We supply robot arms to machine builders, and one of them makes lines that weld brackets and end plates onto steel beams. They want a six-axis arc welding arm to ride on their rail carriage, and others have asked for the same, so plan on 400 a year. It needs to reach about 2 m from its main turning axis to the wrist centre, carry 6 kg at the tool flange and repeat within ±0.1 mm. It has to turn at least 150° each way, tilt the torch 110° each way and roll it 180° each way. The three big axes should all manage 120°/s.

The carriage gives you four M20 bolts on a 330 mm square, and the arm's base must stand 220 mm above that to clear the covers. Keep the lot under 350 kg, with stand, feeder and torch, because the carriage has to move it. You get 400 V three-phase and 3.8 kW; the welding current comes separately. The torch is a water-cooled 500 A type for 1.2 mm wire. Its cable is 30 mm thick and shouldn't be bent tighter than a 90 mm radius. A seam camera goes beside the torch, and a 6 kg wire feeder has to ride on the arm.

Beams have flanges and sharp ends, so cables that hang round the torch get torn off. Expect smoke, spatter and grinding dust. If the power fails nothing may drop, and after six months switched off the arm must still know where it is. Someone will run an axis into its end at full speed one day. When that happens they want to change a small part, not a main piece of the arm.

## Design

## What the beam line asks of the arm

The hard case is the arm stretched out level with 6 kg on the flange. I estimate 50 kg for the lower arm, 31 kg for elbow and feeder, 13 kg for the forearm and 3 kg for the wrist. The tool's centre of mass lies about 0.27 m beyond the wrist centre.

- Shoulder: (50×0.40 + 31×0.84 + 13×1.49 + 3×1.92 + 6×2.17) kg m × 9.81 ≈ 830 N m.
- Elbow: (13×0.65 + 3×1.08 + 6×1.33) × 9.81 ≈ 190 N m.
- Wrist tilt: 6×9.81×0.27 + 1.5 ≈ 17 N m.

The other two hard cases are a full-speed run into a stop, and a 30 mm cable that must follow the torch without hanging in the beam's way.

## Where the cable runs, and what that does to the layout

| Choice | Taken | Rejected, and why |
|---|---|---|
| Torch cable | Through J4 and a hollow wrist | Outside: a loop of 90 mm radius stands 2×90 + 30 = 210 mm off the wrist, where flanges catch it |
| Wrist support | One beam on the right | A fork: its second leg would stand where the camera's thin leads loop, about 78 mm left of the axis |
| Motor leads at J1 | Up a tube on the axis | Round the outside: 344° at 150 mm radius means 0.9 m of lead to store |
| J3 drive | Motor and reducer in the elbow | Motor at the shoulder with a parallel link: it saves 12.3×9.81×0.84 ≈ 100 N m at J2, but J3 travels at least 79 + 83 = 162°, which brings the link within 9° of a dead centre |

The links are 100 mm out to the shoulder, 840 mm for the lower arm, 200 mm up at the elbow and 1,040 mm along the forearm. Reach is 100 + 840 + √(200² + 1,040²) = 1,999 mm.

The cable has a 50 mm bore at J4, a guide tube of 41 mm bore in the forearm and a 38 mm bore at J6. Three thin leads for camera and collision switch run beside it, each in its own flute of a liner that turns with the torch. The forearm's tube is 124 mm across with a 6 mm wall near its root. Static stress there is only about 2 MPa, so the room inside sets its size.

## Six drives

| Axis | Motor, total ratio | Static need, N m | Rated / peak, N m | Speed | Motor speed |
|---|---|---|---|---|---|
| J1 | 3 kW, 102:1 | none | 782 / 2,348 | 172°/s | 2,940 rpm |
| J2 | 3 kW, 141:1 | 830 | 1,000 / 2,500 | 135°/s | 3,170 rpm |
| J3 | 1.5 kW, 81:1 | 190 | 309 / 927 | 201°/s | 2,710 rpm |
| J4 | 400 W, 64:1 | 17 | 53 / 100 | 430°/s | 4,610 rpm |
| J5 | 100 W, 100:1 | 17 | 22 / 54 | 300°/s | 5,000 rpm |
| J6 | 100 W, 84:1 | 2 | 13 / 40 | 427°/s | 5,980 rpm |

The three large motors may run to 5,000 rpm and the others to 6,500. J1 sees no weight. With about 120 kg m² outstretched, its peak torque gives some 20 rad/s², so it is at full speed in 0.15 s if the supply gives the power.

J1 to J3 use cycloidal reducers and J4 to J6 strain wave units with crossed roller bearings. J4's bearing is rated for 580 N m of tilt; the forearm and load put about 150 N m on it at rest.

J1's motor stands beside the axis and drives a 92-tooth gear on a hollow reducer, which leaves the middle free for the tube. The teeth meet at 10 m/s, so they are finish-hobbed and nitrided. Their play is 0.16 mm at 92 mm radius, divided by 36.75, or 0.095 mm at full reach.

The wrist motors lie 335 and 415 mm behind the wrist centre and drive it by belts under a side cover. J6's shaft passes through the J5 unit, so J5 and J6 are coupled and the controller must correct for it.

## Stops meant to fold before the castings break

J1, J2 and J3 each have a steel pin in a polyurethane sleeve, just past the working range. Each pin has a turned neck.

- J1: the drive stalls on the pin with 2,348/0.16 ≈ 15 kN. A 16 mm neck folds at about 20 kN (16³/6 mm³ × 750 MPa over 25 mm).
- J2: drive and weight together press with 26 kN. An 18 mm neck folds from about 30 kN.
- J3: drive and weight press with (927 + 190)/0.108 ≈ 10 kN. A 14 mm neck folds from about 14 kN.

The surface of the necks already yields at stall, so a pin may keep a slight set. The J2 and J3 pins look alike and must not be swapped: on the J2 pin's neck, J3 would meet a stop (18/14)³ = 2.1 times as strong as its own. So the J3 pin's seat and hole are 18 mm across, and the J2 pin's 20 mm. The J2 pin doesn't go into J3's hole, and the J3 pin drops loose into J2's instead of pressing in.

## Pieces and how they are made at 400 a year

| Family | Material | Process | What it asks of the shape |
|---|---|---|---|
| Base | Grey iron | Sand casting | 9 mm walls, draft, a core with prints |
| Turret, lower arm | Ductile iron | Sand casting | Cored rooms; both arm hubs milled in one set-up |
| Elbow, forearm, wrist body | Aluminium A356, T6 | Sand casting | Heat treatment at the foundry |
| Side cover | Aluminium A356 | Sand casting | Cast pads for the vises |
| Foot and adapter plates, column | S235 | Laser, saw, weld | Top faced after welding |
| Flat covers, motor plates, feeder bracket | S235 | Laser; the bracket is also bent | Slots where a belt is tensioned |
| J1 gears, J6 gear and pinion | 16MnCr5 | Turned and hobbed | Run-out for the hob |
| Stop pins, J6 shaft, tool flange | 42CrMo4 | Turned | Ground seats on pins and shaft |
| Tube, wrist sleeve | C45 | Turned | A smooth outside for a seal |
| Liners, J4 sleeve | Acetal | Turned | Chamfered edges for cables |
| Guide plate, feeder insulator | Acetal | Laser | – |
| Pulleys, J4 cover, torch mount, camera arm | 6061-T6 | Turned, or laser cut and milled | – |

Sand casting gives closed, curved links with rooms inside, and 400 a year suits its patterns. Iron stays near the floor and in the lower arm, where stiffness counts. The links from the elbow outward are aluminium, as each kilogram there loads J2.

Motors, reducers, bearings, seals, feeder, torch and camera are bought. The reducers' flange sizes need checking against the supplier's drawings before patterns are cut.

## Leads that twist, and leads that hang

The motor leads coil once in the base and rise through the J1 tube. They lie free for at least 625 mm, so J1 twists them by 172/0.625 = 275° a metre; they are rated for 360. The wrist motors' leads get 170/0.635 ≈ 270° a metre from J4. The 36 mm welding bundle runs inside the lower arm and hangs in a free loop behind the feeder.

## Building and servicing it

The J1 reducer joins turret and base first, then the tube goes up from below. The wrist is bolted to the forearm on the bench; then the elbow goes onto the lower arm and the forearm onto the elbow. The harness is pulled in before the torch cable. Notches in the joint rims line up at zero, and a gauge drops into both. The battery board has two sockets, so that a new cell can be plugged in before the old one comes out; with only one, a change with the power off could lose the arm's position. The old cell must come out at once, as it mustn't be charged by the new one. The board still needs a diode at each socket to block that.

## Check against the brief

| Target | Verdict |
|---|---|
| Reach about 2 m | Met: 1,999 mm |
| 6 kg at the flange | Held at rest by calculation, cables not counted; J2 is closest, 830 of 1,000 N m. The cables' weight and a welding cycle's mean torque have to be worked out. Torch, camera and brackets take about 3.6 kg of it |
| ±0.1 mm | To be tested; J1's gear play alone is 0.095 mm at full reach. The reducers' lost motion must be added to it, and the gears set closer if the sum is too large |
| Turn 150°, tilt 110°, roll 180° | Met: ±172°, ±125°, ±220° |
| Big axes 120°/s | Met: J2 is slowest at 135°/s |
| Cable radius 90 mm | **Missed** beyond −84° and +98° of tilt; it falls to 45 and 55 mm at the ends |
| No cables hanging round the torch | **Missed** in part: the torch cable bows in the open from forearm to wrist, and three thin leads loop beside it and run outside to the camera and the collision switch. The loops need a plate on the forearm outside them at each side, as high as the bow; the torch tilts between the plates, so a narrow edge can still get in there, and the rolled camera's clearance must be checked. The outer leads need a cover, which takes some of the 6 kg; its shape has to be worked out, so that it clears the forearm at every tilt and roll |
| Torch, feeder and seam camera on the arm | Met: water-cooled 500 A torch for 1.2 mm wire, camera beside it, 6.2 kg feeder on the elbow |
| Under 350 kg | About 300 kg estimated: arm 230, stand 58, feeder and torch 12; to be weighed |
| 400 V, 3.8 kW | To be tested; J2 lifting at full speed takes about 2.4 kW, but J1 at peak torque and full speed 2,348×3.0/0.8 ≈ 8.8 kW. Unless the buyer allows such peaks, the controller must cap the drives' total. The three small motors run on 200 V, which the cabinet must supply |
| Carriage bolts, 220 mm height | Met: four 22 mm holes on a 330 mm square; 20 + 176 + 24 = 220 mm |
| Nothing drops | A brake on every motor; holding to be tested |
| Position kept six months | Met by calculation: 9 Ah / 0.6 mA = 15,000 h, about 20 months |
| Smoke, spatter, dust | Joints sealed, camera shuttered; to be tested. The J1 tube is open at the top, over the base's connectors, and the J4 sleeve at the rear, towards the wrist motors; each needs a boot round its leads |
| A crash costs only a small part | J1 to J3: to be tested. **Missed** on J4 to J6, which have no mechanical stop, so an overrun strains the cables. Each needs a stop with a small part that folds before its reducer suffers; J6's must trail, as it turns 440° |

Weak spots to mend:

- Full reach needs J3 at −79°. From −47° on, the lower arm lifts the welding bundle's loop, and near −100° it could press it against the feeder. Programs should stay short of that. J3's limit and stop must move to between −79° and −100°, where a trial shows the bundle free.
- The J2 pin hardens as it folds, perhaps to 61 kN. The turret's lug and the pin's hole need inspecting after a full-speed crash. Both must be worked out for 61 kN and thickened where they fall short. The J1 and J3 pins harden too, so their lugs and holes need the same sum at their own loads.
- The short cable bow keeps the wrist slim, and cable life at steep tilts pays for it. It must be long enough for 90 mm at every tilt and leave the forearm further back, or the added length bends tighter than that when the wrist is straight; how far it then stands out has to be worked out.

None of these changes is in the model that follows, and nor are the stops on J4 to J6, the plates beside the cable loops, the cover for the outer leads, the boots at the J1 tube and the J4 sleeve, or the battery diodes. Release waits for them all.

design.py (build123d, millimetres) builds the pieces and their assembly, and ends with product, the parts list, where each made piece names the folder of its shop programs. Its other words: bodies: what moves as one, the first standing still; joins: how the copies of a body hold; joints: a tree, each at 0 in the pose drawn; couples: gears, screws, belts and cables; cables: drawn only; order: each copy with the way it comes from, and how far; show: about six seconds of the product at work; stands: false if it is held, hung or bolted down; mounted: what a wall, door or bench holds; part_of: the larger machine; yearly: how many are made in a year; spec: the ratings, loads, sizes and flows of such a product; drives: what moves each axis; tools: tool points with their payload; unit: two parts of one bought reducer or screw. Part 1 of 5:

FILE: design.py
"""Six-axis hollow-wrist arc welding robot, 2 m reach, with wire feeder, torch and seam camera, on its riser.

Each link has its own frame, in which the lower arm stands upright, the forearm points along +X and the robot's left is +Y.
A casting is its outer body, less its core, less the list of faces, seats and holes that are machined.
"""
import math
from bisect import bisect
from dataclasses import dataclass
from functools import cache
from itertools import accumulate

from build123d import *


# ---------------------------------------------------------------- axes
riser_height = 220
shoulder_height, shoulder_offset = 460, 100
lower_arm_length, elbow_offset, forearm_length, flange_offset = 840, 200, 1040, 90
pose = {"J1": -108, "J2": 31.5, "J3": 20, "J4": 16, "J5": 74, "J6": 20}
travel = {"J1": (-172, 172), "J2": (-90, 150), "J3": (-100, 83), "J4": (-170, 170), "J5": (-125, 125), "J6": (-220, 220)}

X, Y, Z = Vector(1, 0, 0), Vector(0, 1, 0), Vector(0, 0, 1)
on_base = Pos(0, 0, riser_height) * Rot(0, 0, 90)
on_turret = on_base * Rot(0, 0, pose["J1"])
on_arm = on_turret * Pos(shoulder_offset, 0, shoulder_height) * Rot(0, pose["J2"], 0)
on_elbow = on_arm * Pos(0, 0, lower_arm_length) * Rot(0, pose["J3"], 0)
on_forearm = on_elbow * Pos(0, 0, elbow_offset) * Rot(pose["J4"], 0, 0)
on_wrist = on_forearm * Pos(forearm_length, 0, 0) * Rot(0, pose["J5"], 0)
on_tool = on_wrist * Rot(pose["J6"], 0, 0)

# ---------------------------------------------------------------- shop standards
draft, face_draft = math.tan(math.radians(1.5)), math.tan(math.radians(1.1))
stock, crown = 3, 5.5        # on machined faces of castings; at the parting, where the draft adds to it
play = 0.05                  # a side, in running fits
end_room = 0.3               # beyond a floating bearing or a rim whose piece is seated elsewhere
spigot_play = 0.02           # off the diameter of a spigot in its H7 seat
press = 0.02                 # on the diameter of a press fit
lead_in = 0.5
ring_squeeze = 0.5           # of a 2 mm O-ring cord
lip_squeeze = 0.7            # a side, of a shaft seal's lip
rubber_press = 0.3           # on the diameter of a seal, cap or sleeve that is pressed in or on
motor_cord, step_width, step_depth = 1.5, 2, 1.1  # the O-ring under a motor's flange, and the step that it lies in
mark_width = 5               # of the notches by which the axes are zeroed
dowel_d, dowel_depth = 4, 6  # of the small dowels, and of their holes
pin_collar = 1               # height and ledge of a diamond pin's collar
plug_d, plug_pitch, plug_thread = 10, 1, 8  # grease plugs, DIN 908 M10 x 1
pitch_of = {3: 0.5, 4: 0.7, 5: 0.8, 6: 1.0, 8: 1.25, 10: 1.5, 12: 1.75, 16: 2.0}
clear_of = {3: 3.4, 4: 4.5, 5: 5.5, 6: 6.6, 8: 9, 10: 11, 12: 13.5, 16: 17.5}
head_of = {3: (5.5, 2.5), 4: (7, 3), 5: (8.5, 4), 6: (10, 5), 8: (13, 6), 10: (16, 8), 12: (18, 10), 16: (24, 14)}  # ISO 4762: head, key


# ---------------------------------------------------------------- sketches and features that many pieces share
def facing(way, at=(0, 0, 0), x=None):
    """The plane through at that looks along way."""
    return Plane(at, x_dir=x or (Y if abs(way.X) > 0.9 else X), z_dir=way)


def side(y):
    """The plane of a side view (X, Z) at this y."""
    return facing(-Y, (0, y, 0))


def around(plane, z, circle, count, first=0, omit=()):
    """The points of a bolt circle, z above the plane."""
    angles = [math.radians(first + 360 * k / count) for k in range(count) if k not in omit]
    return [plane.from_local_coords((circle / 2 * math.cos(a), circle / 2 * math.sin(a), z)) for a in angles]


def corners(plane, z, across, along):
    return [plane.from_local_coords((u * across / 2, v * along / 2, z)) for u, v in ((1, 1), (-1, 1), (-1, -1), (1, -1))]


def hull(circles, less=0.0):
    """The outline that a string takes round circles (u, v, r), anticlockwise; a negative r is a hollow. less moves it inward."""
    circles = [(Vector(u, v), r - less) for u, v, r in circles]
    normals = []
    for (a, ra), (b, rb) in zip(circles, circles[1:] + circles[:1]):
        angle = math.atan2((b - a).Y, (b - a).X) - math.acos((ra - rb) / (b - a).length)
        normals.append(angle)
    spot = lambda k, angle: circles[k][0] + Vector(math.cos(angle), math.sin(angle)) * circles[k][1]
    edges = []
    for k, (_, r) in enumerate(circles):
        before, after = normals[k - 1], normals[k]
        turn = (after - before) % math.tau if r > 0 else -((before - after) % math.tau)
        edges.append(Edge.make_three_point_arc(spot(k, before), spot(k, before + turn / 2), spot(k, after)))
        edges.append(Edge.make_line(spot(k, after), spot((k + 1) % len(circles), after)))
    return Face(Wire(edges))


def rounded(u0, u1, v0, v1, r):
    """The four corner circles of a rounded rectangle."""
    return [(u0 + r, v0 + r, r), (u1 - r, v0 + r, r), (u1 - r, v1 - r, r), (u0 + r, v1 - r, r)]


def patch(plane, across, high, r):
    """A rounded rectangle in the side view, about the plane's origin."""
    return rounded(plane.origin.X - across / 2, plane.origin.X + across / 2, plane.origin.Z - high / 2, plane.origin.Z + high / 2, r)


def square(size, r):
    return rounded(-size / 2, size / 2, -size / 2, size / 2, r)


def disc(d, u=0, v=0):
    return Pos(u, v) * Face(Wire.make_circle(d / 2))


def polygon(points):
    return Face(Wire.make_polygon(points))


def prism(face, plane, z0, z1):
    return Solid.extrude(plane.offset(z0) * face, plane.z_dir * (z1 - z0))


def rod(d, plane, z0, z1):
    return Solid.make_cylinder(d / 2, z1 - z0, plane.offset(z0))


def spun(profile, plane=Plane.XY):
    """The profile (r, z) revolved about the plane's normal."""
    return plane * Solid.revolve(Plane.XZ * polygon(profile), 360, Axis.Z)


def ruled(*sections):
    return Solid.make_loft([s.outer_wire() for s in sections], ruled=True)


def drawn(circles, y0, y1, edge=0, parting=0):
    """A cast block with this outline in the side view, from y0 to y1, drafted away from the parting; edge rounds its free ends."""
    levels = [y0, *([parting] if y0 < parting < y1 else []), y1]
    near = min(abs(y - parting) for y in levels)
    block = ruled(*(side(y) * hull(circles, draft * (abs(y - parting) - near)) for y in levels))
    ends = [y for y in (y0, y1) if abs(y - parting) > near]
    return block.fillet(edge, [e for e in block.edges() if any(all(abs(v.Y - y) < 1e-4 for v in (e @ 0, e @ 0.5, e @ 1)) for y in ends)]) if edge else block


def beyond(at, way, pull, reach=700):
    """All that lies beyond a flat cast face through at, which falls away from the parting by the draft."""
    plane = Plane(at, x_dir=way, z_dir=way.cross(pull))
    return prism(polygon([(0, 0), (-face_draft * reach, -reach), (reach, -reach), (reach, reach), (-face_draft * reach, reach)]), plane, -reach, reach)


def stepped(z, *steps):
    """One side of a turned profile, from z up: each step is (diameter, to z)."""
    points = []
    for d, to in steps:
        points += [(d / 2, z), (d / 2, to)]
        z = to
    return points


def turned(outside, inside=None, edge=lead_in):
    """The closed profile of a turned piece, with its outer corners chamfered."""
    points = outside + (inside or [(0, outside[0][1]), (0, outside[-1][1])])[::-1]
    profile = []
    for before, here, after in zip(points[-1:] + points, points, points[1:] + points[:1]):
        a, b = Vector(before) - Vector(here), Vector(after) - Vector(here)
        if here[0] > 0 and b.cross(a).Z > 0.9 * a.length * b.length:
            size = min(edge, a.length / 3, b.length / 3)
            profile += [(round(p.X, 3), round(p.Y, 3)) for p in (Vector(here) + a.normalized() * size, Vector(here) + b.normalized() * size)]
        else:
            profile.append(here)
    return profile


@dataclass
class Seat:
    """A round machined face or bore: its mouth lies at at, with stock above it; cored is the hole that its floor has before, cast that of its wall."""
    name: str
    at: Vector
    way: Vector
    d: float
    depth: float = 0
    stock: float = 0
    cored: float = 0
    fit: bool = False
    cast: float = 0

    def solids(self):
        r, c = self.d / 2, lead_in * self.fit
        wall = [(r, -self.depth), (r, -c), (r + c, 0), (r + c, self.stock + 0.5)] if c else [(r, -self.depth), (r, self.stock + 0.5)]
        return [spun([(0, -self.depth), *wall, (0, self.stock + 0.5)], facing(self.way, self.at))]


@dataclass
class Pad:
    """A machined face or pocket with a rounded rectangle for its outline, about the plane's origin."""
    name: str
    plane: Plane
    across: float
    along: float
    r: float
    depth: float = 0
    stock: float = 0

    @property
    def way(self):
        return self.plane.z_dir

    def solids(self):
        outline = hull(rounded(-self.across / 2, self.across / 2, -self.along / 2, self.along / 2, self.r))
        return [prism(outline, self.plane, -self.depth, self.stock + 0.5)]


@dataclass
class Slot:
    """A slot with round ends, between two points of a face; unless it is closed, its end lies clear of the piece."""
    name: str
    start: Vector
    end: Vector
    way: Vector
    width: float
    depth: float
    closed: bool = False

    def solids(self):
        run = self.end - self.start
        return [prism(hull([(0, 0, self.width / 2), (run.length, 0, self.width / 2)]), facing(self.way, self.start, run.normalized()), -self.depth, 0.5)]


def zero_mark(joint, centre, way, outward, radii, depth=4):
    """A notch in the rim of a joint's face. With the joint at zero it is in line with that of the next link, and a gauge drops into both."""
    return Slot(f"{joint} zero mark", centre + outward * radii[0], centre + outward * radii[1], way, mark_width, depth)


@dataclass
class Holes:
    """Holes from their mouths inward. kind: drill, flat (a counterbore or spot face), ream or tap; sink is the width of a countersink."""
    name: str
    kind: str
    spots: list
    way: Vector
    d: float
    depth: float
    through: bool = False
    stock: float = 0
    fine: float = 0
    sink: float = 0

    @property
    def pitch(self):
        return self.fine or pitch_of[self.d]

    @property
    def drill(self):
        return {"tap": lambda: round(round((self.d - self.pitch) * 10 + 0.01) / 10, 2), "ream": lambda: self.d - 0.2}.get(self.kind, lambda: self.d)()

    @property
    def drilled(self):
        """How deep the drill's full diameter goes."""
        return self.depth + {"tap": lambda: 3 * self.pitch, "ream": lambda: 1}.get(self.kind, lambda: 0)()

    def solids(self):
        r, core, top = self.d / 2, self.drill / 2, self.stock + 0.5
        if self.through or self.kind == "flat":
            floor = [(r, -self.depth - 0.5 * self.through), (0, -self.depth - 0.5 * self.through)]
        else:
            floor = [(r, -self.depth), *([(core, -self.depth), (core, -self.drilled)] if core < r else []), (0, -self.drilled - core * math.tan(math.radians(20)))]
        mouth = [(self.sink / 2, top), (self.sink / 2, 0), (r, r - self.sink / 2)] if self.sink else [(r, top)]
        hole = spun([(0, top), *mouth, *floor])
        return [facing(self.way, p).location * hole for p in self.spots]

    def threads(self):
        return [{"male": False, "d": self.d, "pitch": self.pitch, "from": list(Vector(p)), "to": list(Vector(p) - self.way * self.depth)} for p in self.spots] if self.kind == "tap" else []


def machine(features):
    """Takes the features off the piece that is being built: faces and seats first, then the holes."""
    for holes in (False, True):
        if cuts := [solid for f in features if isinstance(f, Holes) == holes for solid in f.solids()]:
            add(cuts, mode=Mode.SUBTRACT)


def threads(features):
    return [t for f in features if isinstance(f, Holes) for t in f.threads()]


def section(x, y0, y1, high, n):
    """The outline across X at x, y0 to y1 wide and high above and below the parting. n: 2 an ellipse, 3 full."""
    y, half, edges = (y0 + y1) / 2, (y1 - y0) / 2, []
    for way in (1, -1):
        lean = draft * high
        turns = [k * math.pi / 400 for k in range(401)]
        rise = [abs(math.sin(t)) ** (2 / n) if 0 < k < 400 else 0 for k, t in enumerate(turns)]
        fine = [Vector(x, y + (half - lean * r) * math.copysign(abs(math.cos(t)) ** (2 / n), math.cos(t)), way * high * r) for t, r in zip(turns, rise)]
        run = [0, *accumulate((b - a).length for a, b in zip(fine, fine[1:]))]
        spots = [(bisect(run, s := run[-1] * k / 12) - 1, s) for k in range(1, 12)]
        points = [fine[0], *(fine[i] + (fine[i + 1] - fine[i]) * ((s - run[i]) / (run[i + 1] - run[i])) for i, s in spots), fine[-1]]
        ends = [Vector(0, -lean, end * way * high).normalized() * (run[-1] / 12) for end in (1, -1)]
        edges.append(Edge.make_spline(points, ends, parameters=list(range(13)), scale=False))
    return Wire(edges)


def flowing(rows, count=32):
    """A smooth solid along X through rows (x, y0, y1, high, n), which are first spread evenly on curves that never overshoot."""
    steps = [math.hypot(b[0] - a[0], max(abs(v - u) for u, v in zip(a[1:4], b[1:4]))) for a, b in zip(rows, rows[1:])]
    rates = [[(v - u) / h for u, v in zip(a, b)] for a, b, h in zip(rows, rows[1:], steps)]
    slopes = [rates[0], *([2 * p * q / (p + q) if p * q > 0 else 0 for p, q in zip(a, b)] for a, b in zip(rates, rates[1:])), rates[-1]]
    sections = []
    for i in range(count):
        s, k = i * sum(steps) / (count - 1), 0
        while k < len(steps) - 1 and s > steps[k]:
            s, k = s - steps[k], k + 1
        t, h = s / steps[k], steps[k]
        sections.append(section(*((1 + 2 * t) * (1 - t) ** 2 * a + t * (1 - t) ** 2 * h * p + t * t * (3 - 2 * t) * b + t * t * (t - 1) * h * q
                                  for a, b, p, q in zip(rows[k], rows[k + 1], slopes[k], slopes[k + 1]))))
    return Solid.make_loft(sections)


# ---------------------------------------------------------------- bought drives: motors to catalogue sizes; reducers to their class's diameters
@dataclass(frozen=True)
class Servo:
    """An AC servomotor. Its flange face is z = 0, the shaft points to +Z, the plugs to -Y."""
    name: str
    frame: float
    body: float
    cap: float
    flange: float
    spigot: float
    spigot_height: float
    circle: float
    screw: int
    shaft: float
    shaft_length: float
    key: float
    plug: float
    grams: int


large_servo = Servo("AC servomotor 130 frame, 400 V 3 kW 9.55 N m 3000 rpm (5000 at most), oil seal, 24 V brake, 23-bit multi-turn encoder", 130, 156, 44, 13, 110, 5, 145, 8, 22, 55, 6, 30, 11500)
elbow_servo = Servo("AC servomotor 100 frame, 400 V 1.5 kW 4.77 N m 3000 rpm (5000 at most), oil seal, 24 V brake, 23-bit multi-turn encoder", 100, 135, 32, 10, 95, 3, 115, 8, 19, 45, 6, 24, 6000)
roll_servo = Servo("AC servomotor 60 frame, 200 V 400 W 1.27 N m 3000 rpm (6500 at most), 24 V brake, 23-bit multi-turn encoder", 60, 110, 26, 7, 50, 3, 70, 5, 14, 30, 5, 14, 1700)
wrist_servo = Servo("AC servomotor 40 frame, 200 V 100 W 0.32 N m 3000 rpm (6500 at most), 24 V brake, 23-bit multi-turn encoder, flying leads", 40, 82, 20, 6, 30, 2.5, 46, 4, 8, 30, 3, 8, 600)


def motor_seat(name, plane, m, cored):
    """The step for the O-ring under a motor's flange, and the seat of its spigot."""
    return [Seat(f"{name} seal step", plane.origin, -plane.z_dir, m.spigot + 2 * step_width, step_depth, cored=cored),
            Seat(f"{name} seat", plane.offset(step_depth).origin, -plane.z_dir, m.spigot, m.spigot_height + 1 - step_depth, cored=cored, fit=True)]


keyway_depth, key_height = {6: 2.8, 5: 2.3, 3: 1.4}, {6: 2.5, 5: 2, 3: 1.2}  # DIN 6885: in the hub; over the shaft


@dataclass(frozen=True)
class Cycloid:
    """A cycloidal reducer with a coaxial input. z = 0 is the face of the case's flange, the output looks to +Z."""
    name: str
    ratio: int
    flange: float
    spigot: float
    sunk: float
    thick: float
    length: float
    output: float
    case_circle: float
    case_screw: int
    output_circle: float
    output_screw: int
    servo: Servo
    servo_gap: float
    grams: int

    def case_spots(self, plane, z):
        return around(plane, z, self.case_circle, 16, 15)

    def dowel_spots(self, plane, z):
        """One, between the case's screws, and as thick as they."""
        return around(plane, z, self.case_circle, 1, 15 + 180 / 16)

    def output_spots(self, plane, z):
        return around(plane, z, self.output_circle, 12, 15)


j2_unit = Cycloid("cycloidal reducer, 100N size, 141:1, 1000 N m", 141, 208, 179, 20, 20, 50, 156, 194, 8, 126, 10, large_servo, 109, 13900)
j3_unit = Cycloid("cycloidal reducer, 42N size, 81:1, 412 N m", 81, 159, 130, 16, 18, 46, 108, 145, 6, 84, 8, elbow_servo, 39, 6300)
pilot_depth, case_dowel_length, case_dowel_depth, case_thread = 4, 30, 15, 19


def collar_seat(spots, way, d):  # a diamond pin's collar is caught in it by the piece that the pin locates
    return Holes("collar seat", "flat", spots, way, d + 2 * pin_collar, pin_collar + 2 * play)


def case_seat_holes(name, plane, u):  # the spigot centres the case, and a diamond pin sets its angle
    return [Holes(f"{name} reducer screws", "tap", u.case_spots(plane, 0), plane.z_dir, u.case_screw, case_thread),
            collar_seat(u.dowel_spots(plane, 0), plane.z_dir, u.case_screw),
            Holes(f"{name} reducer dowel", "ream", u.dowel_spots(plane, 0), plane.z_dir, u.case_screw, case_dowel_depth)]


# J1: heights above the base's underside
j1_name, j1_ratio = "hollow cycloidal reducer, 100C size, 36.75:1, 980 N m", 36.75
base_top, deck_top, deck_under = 232, 212, 188
j1_carrier_d, j1_carrier_circle = 176, 132
j1_carrier_spots = lambda z, circle=j1_carrier_circle: around(Plane.XY, z, circle, 9, 10)
j1_flange_d, j1_spigot_d, j1_case_circle = 240, 200, 220
j1_flange_z, j1_seat_z, j1_top_z = 246, 264, 280
j1_input_d, j1_input_top, j1_bore, j1_gear_circle = 124, 285, 68, 110
j1_module, j1_gear_teeth, j1_pinion_teeth = 2, 92, 33
j1_gear_z, j1_gear_width, j1_room_top = 283, 16, 303
j1_backlash, j1_mark = 0.04, X.rotate(Axis.Z, -14)  # modules off each gear's teeth; where the zero marks lie
j1_bearing = (80, 100, 10)   # 6816
j1_seal = (65, 80, 8)
tube_bore, tube_top, tube_flange_d, tube_circle, tube_ring_z = 57, 332, 100, 84, 224
j1_motor_angle, j1_motor_z = 127, 348
j1_motor_axis = Vector(j1_module * (j1_gear_teeth + j1_pinion_teeth) / 2, 0, 0).rotate(Axis.Z, j1_motor_angle)
j1_case_plane = Plane.XY.rotated((0, 0, j1_motor_angle))
j1_motor_plane = facing(-Z, j1_motor_axis + Z * j1_motor_z, x=X.rotate(Axis.Z, j1_motor_angle - 90))

# J2 and J3: where the reducers' flanges lie across the robot
j2_face, j3_face = -4, -105
j2_plane = facing(-Y, (shoulder_offset, j2_face, shoulder_height))
j2_motor_plane = j2_plane.offset(-j2_unit.servo_gap)
j2_hub_plane = facing(-Y, (0, j2_face, 0))
j3_hub_plane = facing(-Y, (0, j3_face, lower_arm_length))
j3_plane = facing(-Y, (0, j3_face, 0))
j3_motor_plane = j3_plane.offset(-j3_unit.servo_gap)

# J4: distances ahead of the J3 axis
j4_name, j4_ratio = "sealed large-bore strain wave reducer, size 32, bore 57, 30:1, with crossed roller bearing (C 38 kN, C0 65 kN, 580 N m)", 30
j4_plane, roll_plane = facing(X, (0, 0, elbow_offset)), facing(X)
barrel_rear, barrel_front = 88, 204
j4_wall_rear, j4_wall_front, j4_fixed_z = 126, 142, 139
j4_fixed_d, j4_fixed_circle = 116, 100
j4_output_d, j4_output_circle, j4_output_z, j4_output_face = 142, 130, 175, 210
j4_input_d, j4_input_z, j4_bore, j4_pulley_circle = 76, 117, 57, 66.5
j4_sleeve_d, j4_sleeve_bore, j4_sleeve_circle = 55, 50, 72
j4_dust_seal = (j4_sleeve_d, 63, 5)
j4_drop, j4_motor_wall, j4_plate_thickness, j4_plate_screws = 125, 132, 6, (74, 36)
j4_motor_plane = facing(-X, (j4_motor_wall + j4_plate_thickness, 0, elbow_offset - j4_drop), x=-Y)
j4_cover_d, j4_cover_circle, j4_opening = 176, 152, 130
j4_cover_spots = lambda plane, z: around(plane, z, j4_cover_circle, 6, 30, omit=(4,))  # none over the belt
belt_pitch, belt_line, belt_thickness, belt_width = 5, 0.57, 2, 9  # HTD 5M
j4_pulley_teeth, j4_motor_pulley_teeth, wrist_pulley_teeth = 60, 28, 24

# J5 and J6: distances to the right of the forearm's axis, and ahead of the wrist centre
j5_name, j5_ratio = "sealed hollow strain wave reducer, size 17, 100:1, with crossed roller bearing", 100
j6_name, j6_ratio = "large-bore strain wave reducer, size 25, bore 43, 30:1, with crossed roller bearing and output seal", 30
j5_plane, pitch_plane, twist_plane = facing(-Y, (forearm_length, 0, 0)), facing(-Y), facing(X)
seam, beam_inner, j5_seat = 82, 56, 68
j5_flange_d, j5_body_d, j5_circle, j5_flange_top = 80, 64, 72, 78
j5_output_d, j5_output_face, j5_output_circle = 58, 51, 46
j5_input_d, j5_neck_top, j5_pulley_z, j6_pulley_z, pulley_face = 22, 79, 87, 99, 10  # the pulleys' teeth begin there
wrist_motor_drop, j5_motor_x, j6_motor_x, wrist_plate_thickness, wrist_plate_screws = 15, 705, 625, 4, (24, 58)
j5_motor_plane, j6_motor_plane = (facing(-Y, (x, -seam, -wrist_motor_drop), x=-Z) for x in (j5_motor_x, j6_motor_x))
j6_module, j6_gear_teeth, j6_pinion_teeth, mitre_teeth = 1, 56, 20, 16
j6_offset = j6_module * (j6_gear_teeth + j6_pinion_teeth) / 2
j6_pinion_plane = facing(X, (0, -j6_offset, 0))
mitre_back, j6_gear_z, j6_gear_width = 18, 33, 8
ring_rear, gear_room_floor, ring_front, j6_flange_top, j6_output_face = 24, 30, 70, 78, 82
j6_flange_d, j6_body_d, j6_circle, j6_output_d, j6_input_d, j6_bore = 106, 82, 95, 78, 47, 43
wrist_sleeve_d, wrist_sleeve_cord = 42, 1.5
j6_output_bore, sleeve_collar_length, sleeve_rim_d = 52, 6, 57  # a tubular anvil reaches the wave generator's end through this bore while its gear is pressed on; the sleeve's collar then shuts it, and its rim is caught under the tool flange
wrist_seal = (wrist_sleeve_d, 52, 4)
tool_circle, tool_pilot, tool_bore, mount_front = 66, 50, 38, 131  # hollow flange: four M5 and a 4 mm dowel on 66, pilot 50 H7


# ---------------------------------------------------------------- riser
plate_size, plate_corner, plate_thickness, foot_thickness = 390, 30, 24, 20
column_size, column_wall, column_length = 250, 10, riser_height - plate_thickness - foot_thickness
base_bolts, foot_bolts, vent_d, foot_window = 290, 330, 120, 200
base_dowels = [Vector(x, -145, 0) for x in (-108, 108)]  # a round dowel and a diamond pin
base_dowel_d, base_dowel_depth, base_dowel_hole = 10, 12, 14
adapter_features = [
    Holes("base bolts", "tap", corners(Plane.XY, 0, base_bolts, base_bolts), Z, 16, plate_thickness, through=True),
    collar_seat(base_dowels[1:], Z, base_dowel_d), Holes("dowels", "ream", base_dowels, Z, base_dowel_d, base_dowel_hole)]


def adapter_plate_outline():  # the hole vents the column
    return hull(square(plate_size, plate_corner)) - disc(vent_d)


def make_adapter_plate():
    with BuildPart() as plate:
        extrude(adapter_plate_outline(), plate_thickness, dir=-Z)
        machine(adapter_features)
    return plate.part


def make_column():
    with BuildPart() as column:
        extrude(hull(square(column_size, 2 * column_wall)) - hull(square(column_size, 2 * column_wall), column_wall), column_length, dir=Z)
    return column.part


def foot_plate_outline():  # under the carriage's covers
    return hull(square(plate_size, plate_corner)) - disc(foot_window) - [disc(22, p.X, p.Y) for p in corners(Plane.XY, 0, foot_bolts, foot_bolts)]


def make_foot_plate():
    with BuildPart() as plate:
        extrude(foot_plate_outline(), foot_thickness, dir=Z)
    return plate.part


# ---------------------------------------------------------------- base: grey iron, parted at y = 0
flange_half, flange_thickness, relief_width, relief_depth = 170, 24, 170, 7
foot_r, neck_r, cone_top, base_wall = 150, 134, 165, 9
box_half, box_bottom, box_top = 88, 14, 164
box_floor, box_sill = 27, 14  # behind the connector plate's sill the floor is cored down
connector_plane = facing(-X, (-205, 0, 90))
connector_screws = (152, 112)
battery_plane = facing(Y, (0, 166, 86))
battery_screws = (96, 82)
# The J1 stop pin stalls the drive, which presses on it with 15 kN. Struck at speed it folds at its neck, at 20 to 26 kN, before either casting gives, and is renewed
j1_buffer_spot, buffer_d, buffer_height, stop_pin_d, stop_pin_depth = Vector(-160, 0, 218), 26, 30, 20, 40  # the turret's lug meets it at 173 degrees, both ways
j1_pin_d, j1_pin_depth, j1_pin_neck, j1_pin_head = 25, 60, 16, 10
# The J2 and J3 stop pins fold at their necks too; their lugs reach only over the head, and so leave the neck free to bend
j2_pin_neck, j3_pin_neck, stop_neck_length, stop_neck_fillet = 18, 14, 18, 3
j3_pin_d = 18  # of the J3 pin's seat, so that the stiffer J2 pin does not go into its hole
j2_buffer_face, j3_buffer_face = -58, -114
j2_lug_end, j3_lug_end = j2_buffer_face + stop_neck_length, j3_buffer_face + stop_neck_length
clip_wall, clip_width, clip_tab, spacer_length = 3, 15, 10, 50
base_clip_d, base_clip_spot, base_clip_angle = 50, Vector(-75, 38, deck_under), 35  # holds the harness where its loop for J1 begins
lifting_bosses, lifting_z, lifting_y = (-72, 72), 186, 138  # for eye bolts DIN 580 M12
lifting_spots = lambda s: [Vector(x, s * lifting_y, lifting_z) for x in lifting_bosses]
round_boss_spot, earth_point_spot = Vector(0, -neck_r - 2, 182), Vector(-182, 2 - box_half, 127)
# J1's grease goes in at the turret's top, down through the reducer, and out by a rib under the deck to the plug in the round boss
drain_d, drain_ring, drain_spot, drain_plug_spot = 6, 8, Vector(0, -j1_carrier_circle / 2, deck_top), round_boss_spot + Y * 3
floor_d, floor_z, floor_circle = 300, relief_depth + 3, 286  # the bottom cover shuts the electrical room above the reliefs
floor_spots = lambda z: around(Plane.XY, z, floor_circle, 8, 22.5)
base_features = [
    Pad("underside", facing(-Z), 2 * flange_half + 24, 2 * flange_half + 24, 32, stock=stock),
    Pad("relief along", facing(-Z), 2 * flange_half + 90, relief_width, 32, relief_depth),
    Pad("relief across", facing(-Z), relief_width, 2 * flange_half + 90, 32, relief_depth),
    Holes("base bolts", "drill", corners(Plane.XY, 0, base_bolts, base_bolts), -Z, clear_of[16], 30, through=True),
    Holes("dowels", "ream", base_dowels, -Z, base_dowel_d, base_dowel_hole),
    Seat("cover recess", Vector(), -Z, floor_d + 2, floor_z, cored=258),
    Holes("cover screws", "tap", floor_spots(floor_z), -Z, 5, 9),
    Seat("deck underside", Z * deck_under, -Z, tube_flange_d + 4, stock=stock + 1, cored=56),
    Holes("head seats", "flat", j1_carrier_spots(deck_under), -Z, 22, 0, stock=stock + 1),
    Seat("tube bore", Z * deck_under, -Z, j1_seal[0], 30, cored=56, fit=True),
    Holes("clip seat", "flat", [base_clip_spot], -Z, 16, 0, stock=stock + 1),
    Holes("clip screw", "tap", [base_clip_spot], -Z, 6, 14),
    Holes("tube screws", "tap", around(Plane.XY, deck_under, tube_circle, 4, 45), -Z, 5, 12),
    Seat("top face", Z * base_top, Z, 2 * neck_r + 4, stock=crown, cored=164),
    Seat("reducer seat", Z * base_top, Z, j1_carrier_d, base_top - deck_top, cored=54, fit=True, cast=j1_carrier_d - 2 * stock),
    zero_mark("J1", Z * base_top, Z, j1_mark, (neck_r - 6, neck_r + 5)),
    Holes("reducer screws", "drill", j1_carrier_spots(deck_top), Z, clear_of[12], deck_top - deck_under + stock, through=True),
    Holes("bolt seats", "flat", corners(Plane.XY, flange_thickness, base_bolts, base_bolts), Z, 32, 0, stock=5),
    Holes("drain ring seat", "flat", [drain_spot], Z, drain_ring + 4, 2 - ring_squeeze),
    Holes("drain", "drill", [drain_spot], Z, drain_d, deck_top - drain_plug_spot.Z + 1),
    Holes("drain plug seat", "flat", [drain_plug_spot], -Y, 18, 0, stock=stock),
    Holes("drain plug", "tap", [drain_plug_spot], -Y, plug_d, 12, fine=plug_pitch),
    Holes("drain way", "drill", [drain_plug_spot], -Y, drain_d, drain_spot.Y - drain_plug_spot.Y + 1),
    Holes("earth point seat", "flat", [earth_point_spot], -Y, 16, 0, stock=2),
    Holes("earth point", "tap", [earth_point_spot], -Y, 6, 10),
    Seat("buffer seat", j1_buffer_spot, Z, buffer_d + 14, stock=stock),
    Holes("stop pin", "ream", [j1_buffer_spot], Z, j1_pin_d, j1_pin_depth),
    Pad("connector face", connector_plane, 2 * box_half + 24, box_top - box_bottom + 24, 32, stock=crown),
    Holes("connector screws", "tap", corners(connector_plane, 0, *connector_screws), -X, 5, 12),
    Pad("battery face", battery_plane, 140, 112, 10, stock=stock),
    Holes("battery screws", "tap", corners(battery_plane, 0, *battery_screws), Y, 4, 10),
    *(Holes("eye bolt seats", "flat", lifting_spots(s), Y * s, 32, 0, stock=2) for s in (1, -1)),
    *(Holes("lifting bosses", "tap", lifting_spots(s), Y * s, 12, 24) for s in (1, -1))]


def bevelled(half, r):
    """A square in plan whose sides along the pull have their draft."""
    a, b = half - r, (half - r) * (1 + draft)
    return [(-a, -a, r), (a, -a, r), (b, 0, r), (a, a, r), (-a, a, r), (-b, 0, r)]


@cache
def base_body():
    with BuildPart() as body:
        extrude(Plane.XY.offset(-stock) * hull(bevelled(flange_half, 26)), 34, dir=Z)
        add(beyond((0, 0, flange_thickness + crown), Z, Y), mode=Mode.SUBTRACT)
        add(spun([(0, 10), (foot_r + 1, 10), (neck_r, cone_top), (neck_r, base_top + 10), (0, base_top + 10)]))
        add(ruled(Plane.XY.offset(12) * hull(bevelled(126, 14)), Plane.XY.offset(cone_top) * hull(bevelled(91, 14))))  # the corner gussets
        add(drawn(rounded(connector_plane.origin.X - crown, -90, box_bottom, box_top + 2, 10), -box_half, box_half, 5))
        add(drawn(rounded(j1_buffer_spot.X - 30, -118, box_top - 12, j1_buffer_spot.Z + stock, 6), -34, 34, 4))
        add(drawn(rounded(-60, 60, 10, 139, 12), 95, battery_plane.origin.Y + stock))
        add([drawn(rounded(x - 23, x + 23, lifting_z - 22, lifting_z + 22, 10), -lifting_y - 2, lifting_y + 2, 3) for x in lifting_bosses])
        add(spun([(0, -8), (14, -8), (12, 0), (0, 0)], facing(-Y, round_boss_spot)))
        add(beyond((0, 0, base_top + crown), Z, Y), mode=Mode.SUBTRACT)
    return body.part


@cache
def base_core():
    """The room inside, with the prints that carry it: above, behind, on the left, and below, where it also forms the flat underside."""
    r, deck = foot_r - base_wall, deck_under - stock
    with BuildPart() as core:
        add(spun([(0, -50), (r - 10, -50), (r - 10, 14), (r - 2, 28), (neck_r - base_wall, cone_top), (neck_r - 14, deck - 7), (neck_r - 26, deck), (29, deck),
                  (29, deck_top + stock), (j1_carrier_d / 2 - stock, deck_top + stock), (j1_carrier_d / 2 - stock, base_top + 45), (0, base_top + 45)]))
        extrude(Plane.XY.offset(-stock) * hull(bevelled(flange_half, 26)), 50 - stock, dir=-Z)
        add([drawn(rounded(x, -80, z, 142, 12), -66, 66, 8) for x, z in ((-250, 42), (connector_plane.origin.X + box_sill, box_floor))])
        add(drawn(rounded(-42, 42, 48, 124, 12), 90, 205))
        add(drawn(rounded(-9, 9, drain_plug_spot.Z - 10, deck + 8, 6), -neck_r, drain_spot.Y + 9, 0, -neck_r), mode=Mode.SUBTRACT)
        add([beyond((0, 0, base_top + 44), Z, Y), beyond((0, 0, -49), -Z, Y)], mode=Mode.SUBTRACT)
    return core.part


def make_base():
    with BuildPart() as base:
        add(base_body())
        add(base_core(), mode=Mode.SUBTRACT)
        machine(base_features)
    return base.part


# ---------------------------------------------------------------- turret: ductile iron, parted at y = 0
skirt_z, drum_z, drum_top, drum_r, ring_r = base_top + 2, 268, 323, 140, 115
j1_bearing_top = j1_room_top + j1_bearing[2]
j1_seal_z = j1_bearing_top + j1_seal[2]
pinion_room_d, pinion_core_d = 78, 72
j1_grease_spot = Vector(-78, -40, drum_top - 3)
turret_clip_d, turret_clip_spot = 27, Vector(-34, -74, drum_top - 4)  # holds the harness where it leaves J1
lead_clip_d, lead_clip_spots = 16, [Vector(-120, -8, j1_motor_z + 3), Vector(30, 122, drum_top - 5)]  # hold the J1 and the J2 motor's leads
bundle_d, bundle_clip_spot = 36, Vector(-30, -drum_r - 2, 260)  # the welding bundle is held there between its loops for J1 and J2, over the J1 buffer and under the arm's overrun
drum_lug_spot = Vector(27, -drum_r - 5, 295)
j2_grease_spot, j2_mark_radii = Vector(shoulder_offset, 24, shoulder_height + ring_r - 4), (ring_r - 10, ring_r + 7)
lug_half, lug_tip, lug_fillet = 13, 170, 14  # the J1 stop
lug_web, lug_flank_d, lug_flank_height = 13, 32, 16  # its flanks are milled hollow, where they meet the buffer
j1_case_spots = around(j1_case_plane, j1_seat_z, j1_case_circle, 12, 15, omit=(0, 11))
turret_features = [
    Seat("skirt face", Z * skirt_z, -Z, 2 * lug_tip + 16, stock=crown, cored=230),
    *(Seat("stop flank", Vector(-j1_buffer_spot.X - 1, s * (lug_web + lug_flank_d) / 2, skirt_z), -Z, lug_flank_d, lug_flank_height) for s in (1, -1)),
    zero_mark("J1", Z * skirt_z, -Z, j1_mark, (neck_r - 6, neck_r + 5)),
    Seat("skirt bore", Z * skirt_z, -Z, j1_flange_d + 4, j1_seat_z - skirt_z, cored=190, cast=j1_flange_d - 2),
    Seat("J1 reducer seat", Z * j1_seat_z, -Z, j1_spigot_d, j1_room_top - j1_seat_z, cored=58, fit=True, cast=j1_spigot_d - 2 * stock),
    Seat("gear bearing seat", Z * j1_room_top, -Z, j1_bearing[1], j1_bearing[2] + end_room, cored=58, fit=True),
    Seat("inner ring relief", Z * j1_bearing_top, -Z, 92, 1, cored=58),
    Seat("seal seat", Z * (j1_bearing_top + 1), -Z, j1_seal[1], j1_seal[2], cored=58, fit=True),
    Seat("tube hole", Z * (j1_seal_z + 1), -Z, j1_bore, 10, cored=58),
    Holes("J1 reducer screws", "tap", j1_case_spots, -Z, 10, 20),
    Pad("J1 motor face", facing(Z, j1_motor_plane.origin, x=j1_motor_plane.x_dir), large_servo.frame + 4, large_servo.frame + 4, 10, stock=8),
    *motor_seat("J1 motor", j1_motor_plane, large_servo, pinion_core_d),
    Seat("pinion room", j1_motor_plane.origin - Z * (large_servo.spigot_height + 1), Z, pinion_room_d, j1_motor_z - large_servo.spigot_height - j1_top_z, cast=pinion_core_d),
    Holes("J1 motor screws", "tap", around(j1_motor_plane, 0, large_servo.circle, 4, 45), Z, 8, 20),
    Holes("J1 plug seat", "flat", [j1_grease_spot], Z, 18, 0, stock=4),
    Holes("J1 grease plug", "tap", [j1_grease_spot], Z, plug_d, drum_top - 3 - j1_room_top, through=True, fine=plug_pitch),
    *(Holes("clip seat", "flat", [p], Z, 16, 0, stock=4) for p in (turret_clip_spot, *lead_clip_spots)),
    *(Holes("clip screw", "tap", [p], Z, 6, 10) for p in (turret_clip_spot, *lead_clip_spots)),
    Holes("bundle clip seat", "flat", [bundle_clip_spot], -Y, 22, 0, stock=2),
    Holes("bundle clip screw", "tap", [bundle_clip_spot], -Y, 6, 12),
    Holes("drum lug", "tap", [drum_lug_spot], -Y, 6, 12),
    Holes("J2 plug seat", "flat", [j2_grease_spot], Z, 18, 0, stock=4),
    Holes("J2 grease plug", "tap", [j2_grease_spot], Z, plug_d, 12, fine=plug_pitch),
    Holes("J2 grease way", "drill", [j2_grease_spot], Z, 6, 46, through=True),
    Seat("J2 face", j2_plane.origin, -Y, 2 * ring_r + 2, stock=stock, cored=j2_unit.spigot - 14),
    zero_mark("J2", j2_plane.origin, -Y, X, j2_mark_radii),
    Seat("J2 reducer seat", j2_plane.origin, -Y, j2_unit.spigot, j2_unit.sunk + 2, cored=130, fit=True, cast=j2_unit.spigot - 8),
    *case_seat_holes("J2", j2_plane, j2_unit),
    Pad("J2 motor face", facing(Y, j2_motor_plane.origin), 150, 150, 10, stock=stock),
    *motor_seat("J2 motor", j2_motor_plane, large_servo, 60),
    Holes("J2 motor screws", "tap", around(j2_motor_plane, 0, large_servo.circle, 4, 45), Y, 8, 20)]


@cache
def turret_body():
    x, z, motor_y = shoulder_offset, shoulder_height, j2_motor_plane.origin.Y + stock
    with BuildPart() as body:
        add(spun([(0, skirt_z - 9), (neck_r, skirt_z - 9), (neck_r, drum_z - 10), (drum_r, drum_z), (drum_r, drum_top - 11), (drum_r - 3, drum_top - 5), (drum_r - 9, drum_top + 1), (0, drum_top + 1)]))
        add(beyond((0, 0, drum_top), Z, Y), mode=Mode.SUBTRACT)
        pad = prism(hull([(-144, 0, 22), (2, 0, 22), (-2, 88, 20), (-66, 172, 20), (-144, 112, 18)]), Plane.XY, drum_top - 9, j1_motor_z + 9)
        add(pad.cut(beyond((0, 0, j1_motor_z + crown + 1), Z, Y), beyond((0, 0, drum_top - 7), -Z, Y)))  # carries the J1 motor
        add(prism(hull([(j1_motor_axis.X, 0, 52), (j1_motor_axis.X, j1_motor_axis.Y, 49)]), Plane.XY, drum_z - 3, drum_top - 3).cut(beyond((0, 0, drum_z - 2), -Z, Y)))  # houses its pinion
        add(spun([(0, drum_top - 6), (62, drum_top - 6), (56, drum_top + 8), (0, drum_top + 8)]).cut(beyond((0, 0, drum_top + 7), Z, Y)))
        ring = lambda r, foot, less: [(64, 290, 20 - less), (foot, 284, 22 - less), (x, z, r)]
        add(ruled(side(j2_face - stock) * hull(ring(ring_r - 0.2, 118, 0.2)), side(0) * hull(ring(ring_r, 118, 0)), side(42) * hull(ring(ring_r - 3, 110, 1.5)), side(70) * hull(ring(84, 98, 3))))
        add(drawn([(48, 292, 16), (74, 292, 16), (x + 56, z - 58, 15), (x + 56, z + 56, 15), (x - 56, z + 56, 15), (x - 56, z - 58, 15)], 38, motor_y))
        root = [(70, 290, 18), (122, 282, 14), (168, 333, 8), (70, 318, 14)]
        add(ruled(side(4) * hull(root, 3), side(0) * hull(root), side(-26) * hull([(70, 290, 16), (120, 283, 13), (148, 317, 7), (70, 314, 12)]),
                  side(-104) * hull([(68, 292, 10), (82, 290, 9), (88, 308, 5), (69, 308, 9)])))  # the rib that sweeps round the drum
        add(drawn([(x - 14, 305, 5), (x + 27, 305, 5), (x + 27, z - ring_r - 5, 5), (x - 14, z - ring_r - 9, 5)], j2_lug_end, -2, 3))  # stops J2 at 152 degrees
        add([drawn(rounded(x - 156, x - ring_r - 3, z - 46, z + 2, 5), j2_lug_end, 0, 3),  # stops J2 at -92 degrees; a block ties it to the ring
             ruled(side(0) * hull(rounded(x - 156, x - 92, z - 46, z + 22, 5)), side(38) * hull(rounded(x - 124, x - 92, z - 44, z + 20, 5)))])
        add([spun([(0, -14), (r + 1, -14), (r, top), (0, top)], facing(-Y, p)) for p, r, top in ((bundle_clip_spot, 8, 2), (drum_lug_spot, 9, 0))])
        add(drawn(rounded(x + ring_r - 10, x + ring_r + 2, z - 14, z + 14, 1.5), -3, 22))  # the pad at J2's zero mark
        add(drawn(rounded(120, lug_tip, skirt_z - 9, 304, 6), -lug_half, lug_half, 3))
        toe = Vector(math.sqrt((neck_r + lug_fillet) ** 2 - (lug_half + lug_fillet) ** 2) - 0.2, lug_half + lug_fillet - 0.2)
        roots = polygon([(120, -toe.Y), (toe.X, -toe.Y), (toe.X, toe.Y), (120, toe.Y)]) - [disc(2 * lug_fillet, toe.X, s * toe.Y) for s in (1, -1)]
        extrude(Plane.XY.offset(skirt_z - 8) * roots, drum_z - skirt_z + 16, dir=Z)  # the lug's root fillets
        add(beyond((0, 0, skirt_z - crown), -Z, Y), mode=Mode.SUBTRACT)
        pocket = [(59, 338, 12), (92, 338, 12), (114, 366, 12), (57, 366, 12)]
        add(ruled(side(30) * hull(pocket, 3), side(120) * hull(pocket)), mode=Mode.SUBTRACT)  # lightens the tower's foot
        add(ruled(*(side(y) * hull(rounded(62, 102, 330, 352, 10), less) for y, less in ((6, 1.5), (34, 0)))), mode=Mode.SUBTRACT)
    return body.part


@cache
def turret_cores():
    """The room of the J1 reducer and gears, and that of the J2 reducer, each with its prints."""
    skirt, room, seat = j1_flange_d / 2 - 1, j1_spigot_d / 2 - stock, j2_unit.spigot / 2 - stock
    lower = spun([(0, skirt_z - 50), (skirt, skirt_z - 50), (skirt, j1_seat_z - stock), (room, j1_seat_z - stock), (room, j1_room_top - stock), (30, j1_room_top - stock),
                  (30, drum_top + 5), (42, drum_top + 5), (46, j1_motor_z + 22), (0, j1_motor_z + 22)])
    upper = spun([(0, 40), (seat - 1, 40), (seat, j2_face), (seat - 1, -j2_unit.sunk + 1), (70, -j2_unit.sunk + 1), (68, -52), (52, -76), (46, -90), (32, -92), (30, -150), (0, -150)], j2_plane)
    lower += [rod(pinion_core_d, Plane(j1_motor_axis), j1_top_z + 2, j1_motor_z + 10), drawn(rounded(j1_motor_axis.X - 40, j1_motor_axis.X + 40, j1_motor_z + 1.5, j1_motor_z + 30, 5), -2, j1_motor_axis.Y + 39)]
    return [lower.cut(beyond((0, 0, skirt_z - 49), -Z, Y), beyond((0, 0, j1_motor_z + 21), Z, Y)), upper]


def make_turret():
    with BuildPart() as turret:
        add(turret_body())
        add(turret_cores(), mode=Mode.SUBTRACT)
        machine(turret_features)
    return turret.part


# ---------------------------------------------------------------- lower arm: ductile iron, parted in the middle of its beam
arm_outer, arm_inner, arm_parting, arm_wall, arm_edge = -222, -122, -176, 6.5, 20
hub_r, top_hub_r = 118, 92
arm_outline = [(0, 0, hub_r), (943, 520, -900), (0, lower_arm_length, top_hub_r), (1462, 370, 1600)]
lower_window = [(0, 0, 82), (-24, 136, 33)]
upper_window_r, window_edge = 66, 3
clamp_planes = [facing(Y, (x, arm_outer + arm_wall, z)) for x, z in ((-51, 222), (-28, 751))]  # hold the welding bundle off the windows' edges
clamp_screws, clamp_foot, clamp_wall, clamp_width = [(-23, 23), (35, 55)], 7, 2, 16
clamp_spots = [p.origin + X * x - Y * arm_wall for p, screws in zip(clamp_planes, clamp_screws) for x in screws]
j2_web, j3_web = 72, 65      # from each reducer's flange to the face under the screw heads
holder_height, holder_screws = 58, 52
arm_holder_planes = [facing(-Y, (x, arm_outer - 4, z), x=Z) for x, z in ((-86, 140), (-76, 650))]
j2_buffer_spot = Vector(0, j2_buffer_face, 129).rotate(Axis.Y, 8)
j3_buffer_spot = Vector(0, j3_buffer_face, lower_arm_length - 108)
arm_buffer_spots, j3_mark_radii = [j2_buffer_spot, j3_buffer_spot], (78, 95)
gate_pad = Pad("gate pad", facing(-Z, (0, arm_parting, -hub_r - 1)), 44, 36, 2, stock=stock)  # what is left of the gate

def hub_features(name, plane, unit, web, outside):
    """Both sides of a hub: the skirt over the reducer, the seat of its output, and the faces under its screws."""
    floor = unit.length - pilot_depth
    return [Seat(f"{name} skirt face", plane.offset(2).origin, Y, outside, stock=stock, cored=unit.flange - 8),
            Seat(f"{name} hub floor", plane.offset(floor).origin, Y, unit.flange - 4, stock=stock),
            Seat(f"{name} skirt bore", plane.offset(2).origin, Y, unit.flange + 5, floor - 2, cored=unit.flange - 4, cast=unit.flange - 4),
            Seat(f"{name} output seat", plane.offset(floor).origin, Y, unit.output, pilot_depth, fit=True),
            Holes(f"{name} output screws", "drill", unit.output_spots(plane, unit.length), Y, clear_of[unit.output_screw], web + stock - unit.length, through=True),
            Holes(f"{name} grease plug", "tap", [plane.offset(unit.length).origin], Y, plug_d, web + stock - unit.length, through=True, fine=plug_pitch),
            Holes(f"{name} head seats", "flat", [*unit.output_spots(plane, web), plane.offset(web).origin], -Y, 18, 0, stock=stock)]


arm_features = [
    *hub_features("J2", j2_hub_plane, j2_unit, j2_web, 2 * hub_r + 4),
    *hub_features("J3", j3_hub_plane, j3_unit, j3_web, 2 * top_hub_r + 4),
    zero_mark("J2", j2_hub_plane.offset(2).origin, Y, X, j2_mark_radii), zero_mark("J3", j3_hub_plane.offset(2).origin, Y, -X, j3_mark_radii),
    *(Holes("stop pin", "ream", [p], Y, d, stop_pin_depth) for p, d in zip(arm_buffer_spots, (stop_pin_d, j3_pin_d))), gate_pad,
    Holes("clamp screws", "drill", clamp_spots, -Y, clear_of[5], arm_wall + 1, through=True),
    *(Pad("holder pad", p, 96, 48, 10, stock=2) for p in arm_holder_planes),
    Holes("holder screws", "tap", [p.from_local_coords((s * holder_screws / 2, 0, 0)) for p in arm_holder_planes for s in (1, -1)], -Y, 6, 4 + arm_wall, through=True)]


@cache
def arm_body():
    skirt = lambda unit: [(unit.flange / 2 - 2, unit.length - pilot_depth - stock), (unit.flange / 2, 2 - stock)]
    with BuildPart() as body:
        add(drawn(arm_outline, arm_outer, arm_inner, arm_edge, arm_parting))
        add(spun([(0, 150), (hub_r - 2, 150), (hub_r - 5.5, 2 - stock), (0, 2 - stock)], j2_hub_plane))
        add(spun([(0, 50), (top_hub_r - 1.5, 50), (top_hub_r - 3, 2 - stock), (0, 2 - stock)], j3_hub_plane))
        flare = [(arm_inner - 6, 104, -36, 280, 52), (arm_inner + 6, 103, -30, 205, 50), (arm_inner + 20, 102, -20, 140, 48), (arm_inner + 44, 101, -10, 88, 46), (arm_inner + 66, 100, -5, 60, 44)]
        add(Solid.make_loft([(side(y) * hull([(0, 0, r), (u, v, tip)])).outer_wire() for y, r, u, v, tip in flare]))  # blends the beam into the hub
        add(drawn([(j2_buffer_spot.X - 4, 104, 21), (j2_buffer_spot.X, j2_buffer_spot.Z, 19)], arm_inner - 10, j2_buffer_spot.Y, 0, arm_parting))  # carries the J2 buffer
        add(spun([(0, -12), (21, -12), (20, 0), (0, 0)], facing(Y, j3_buffer_spot)))  # carries the J3 buffer
        add(drawn(rounded(-16, 16, -hub_r - stock, 6 - hub_r, 2), arm_parting - 12, arm_parting + 12, 0, arm_parting))
        add([drawn(rounded(p.origin.X - 16, p.origin.X + 16, p.origin.Z - 38, p.origin.Z + 38, 8), arm_outer - 6, arm_outer + 5, 0, arm_parting) for p in arm_holder_planes])
        add([spun([(0, skirt(u)[0][1]), *skirt(u), (0, 2 - stock)], p) for u, p in ((j2_unit, j2_hub_plane), (j3_unit, j3_hub_plane))], mode=Mode.SUBTRACT)
    return body.part


def window_print(outline):
    """The print that leaves a window in the outer wall and rounds both its edges; outline gives its shape, moved inward."""
    wall = (arm_outer, arm_outer + arm_wall)
    with BuildPart() as window:
        extrude(side(wall[1]) * outline(0), arm_wall)
        extrude(side(wall[1]) * outline(-window_edge - 0.5), -5)
        add(ruled(side(wall[0]) * outline(-window_edge - 0.5), side(wall[0] - 45) * outline(1 - window_edge)))
        fillet([e for y in wall for e in window.edges() if (side(y) * outline(0)).outer_wire().distance_to(e @ 0.5) < 1e-4], window_edge)
    return window.part


@cache
def arm_core():
    """The cable channel and the rooms of both hubs; the windows in the outer face are its prints."""
    with BuildPart() as core:
        add(drawn([(u, v, r - arm_wall) for u, v, r in arm_outline], arm_outer + arm_wall, arm_inner - arm_wall, arm_edge - arm_wall, arm_parting))
        add(spun([(0, j2_web + stock), (95, j2_web + stock), (103, j2_web + 14), (106, 150), (0, 150)], j2_hub_plane))
        flare = [(arm_inner - 10, -35, 262, 42), (arm_inner + 4, -28, 186, 40), (arm_inner + 18, -19, 124, 38), (arm_inner + 38, -11, 80, 36)]
        add(Solid.make_loft([(side(y) * hull([(0, 0, 72), (u, v, tip)])).outer_wire() for y, u, v, tip in flare]))
        add(rod(2 * top_hub_r + 10, j3_hub_plane, 0, j3_web + stock), mode=Mode.SUBTRACT)
        add([rod(38, facing(-Y, p), 0, stop_pin_depth + 11) for p in arm_buffer_spots], mode=Mode.SUBTRACT)  # bosses round the stop pins
        add([window_print(lambda less: hull(lower_window, less)), window_print(lambda less: disc(2 * (upper_window_r - less), 0, lower_arm_length))])
    return core.part


def make_lower_arm():
    with BuildPart() as arm:
        add(arm_body())
        add(arm_core(), mode=Mode.SUBTRACT)
        machine(arm_features)
    return arm.part


# ---------------------------------------------------------------- elbow housing: aluminium, heat-treated, parted at y = 0
boss_r, barrel_r, nose_r, elbow_left = 88, 93, 84, 16
feeder_pad_plane = facing(Z, (6, -42, 92))
feeder_pad_screws = (40, 84)
j3_grease_spot = Vector(0, -78, 4 - boss_r)  # behind the reducer's O-ring
elbow_holder_plane = facing(-Y, (164, -94, 128))
j4_wall_plane = facing(X, (j4_motor_wall, 0, elbow_offset - j4_drop))
eye_spot = Vector(150, 0, elbow_offset + barrel_r + 5)
barrel_boss_spot = Vector(132, -80, elbow_offset + 58)
belt_window_plane, belt_window, belt_cover_size, belt_cover_screws = facing(Y, (108, 78, 80)), (27, 56), (40, 94), 78  # the way in to the J4 belt
belt_cover_spots = lambda plane, z: [plane.from_local_coords((0, s * belt_cover_screws / 2, z)) for s in (1, -1)]
elbow_features = [
    Seat("J3 face", j3_plane.origin, -Y, 2 * boss_r + 4, stock=stock, cored=116),
    Seat("J3 reducer seat", j3_plane.origin, -Y, j3_unit.spigot, j3_unit.sunk + 2, cored=60, fit=True, cast=j3_unit.spigot - 8),
    zero_mark("J3", j3_plane.origin, -Y, -X, j3_mark_radii),
    Holes("barrel boss", "tap", [barrel_boss_spot], -Y, 6, 9),
    Pad("belt cover face", belt_window_plane, belt_cover_size[0] + 20, belt_cover_size[1] + 8, 10, stock=stock),
    Holes("belt cover screws", "tap", belt_cover_spots(belt_window_plane, 0), Y, 4, 9),
    *case_seat_holes("J3", j3_plane, j3_unit),
    Pad("holder pad", elbow_holder_plane, 96, 48, 10, stock=stock),
    Holes("holder screws", "tap", [elbow_holder_plane.from_local_coords((s * holder_screws / 2, 0, 0)) for s in (1, -1)], -Y, 6, 14),
    Seat("J3 motor face", j3_motor_plane.origin, Y, 140, stock=stock, cored=60),
    *motor_seat("J3 motor", j3_motor_plane, elbow_servo, 60),
    Holes("J3 motor screws", "tap", around(j3_motor_plane, 0, elbow_servo.circle, 4, 45), Y, 8, 14),
    Pad("front face", facing(X, (barrel_front, 0, 155), x=Z), 280, 180, 32, stock=crown),
    Seat("barrel bore", j4_plane.offset(barrel_front).origin, X, j4_output_d + 4, barrel_front - j4_wall_front, cored=76, cast=j4_output_d - 2),
    zero_mark("J4", j4_plane.offset(barrel_front).origin, X, Z, (j4_output_d / 2 - 2, nose_r + 6)),
    Seat("J4 reducer seat", j4_plane.offset(j4_wall_front).origin, X, j4_fixed_d, j4_wall_front - j4_fixed_z, cored=76, fit=True),
    Pad("J4 motor face", j4_wall_plane, 98, 70, 10, stock=stock),
    Seat("pulley hole", j4_wall_plane.origin, X, 56, 14),
    Holes("J4 plate screws", "tap", corners(j4_wall_plane, 0, *j4_plate_screws), X, 5, 10, through=True),
    Seat("cover face", j4_plane.offset(barrel_rear).origin, -X, j4_cover_d + 10, stock=7, cored=120),
    Seat("cover seat", j4_plane.offset(barrel_rear).origin, -X, j4_opening, j4_wall_rear - barrel_rear, cored=76, fit=True, cast=j4_opening - 2 * stock),
    Holes("J4 reducer screws", "drill", around(j4_plane, j4_wall_rear, j4_fixed_circle, 8, 22.5), -X, clear_of[6], j4_fixed_z - j4_wall_rear, through=True),
    Holes("cover screws", "tap", j4_cover_spots(j4_plane, barrel_rear), -X, 5, 12),
    Pad("feeder pad", feeder_pad_plane, 84, 132, 10, stock=5),
    Holes("feeder screws", "tap", corners(feeder_pad_plane, 0, *feeder_pad_screws), Z, 8, 12),
    Holes("lifting eye", "tap", [eye_spot], Z, 8, 14, stock=1),
    Holes("J3 plug seat", "flat", [j3_grease_spot], -Z, 16, 0, stock=3),
    Holes("J3 grease plug", "tap", [j3_grease_spot], -Z, plug_d, 12, fine=plug_pitch),
    Holes("J3 grease way", "drill", [j3_grease_spot], -Z, 6, 54, through=True)]
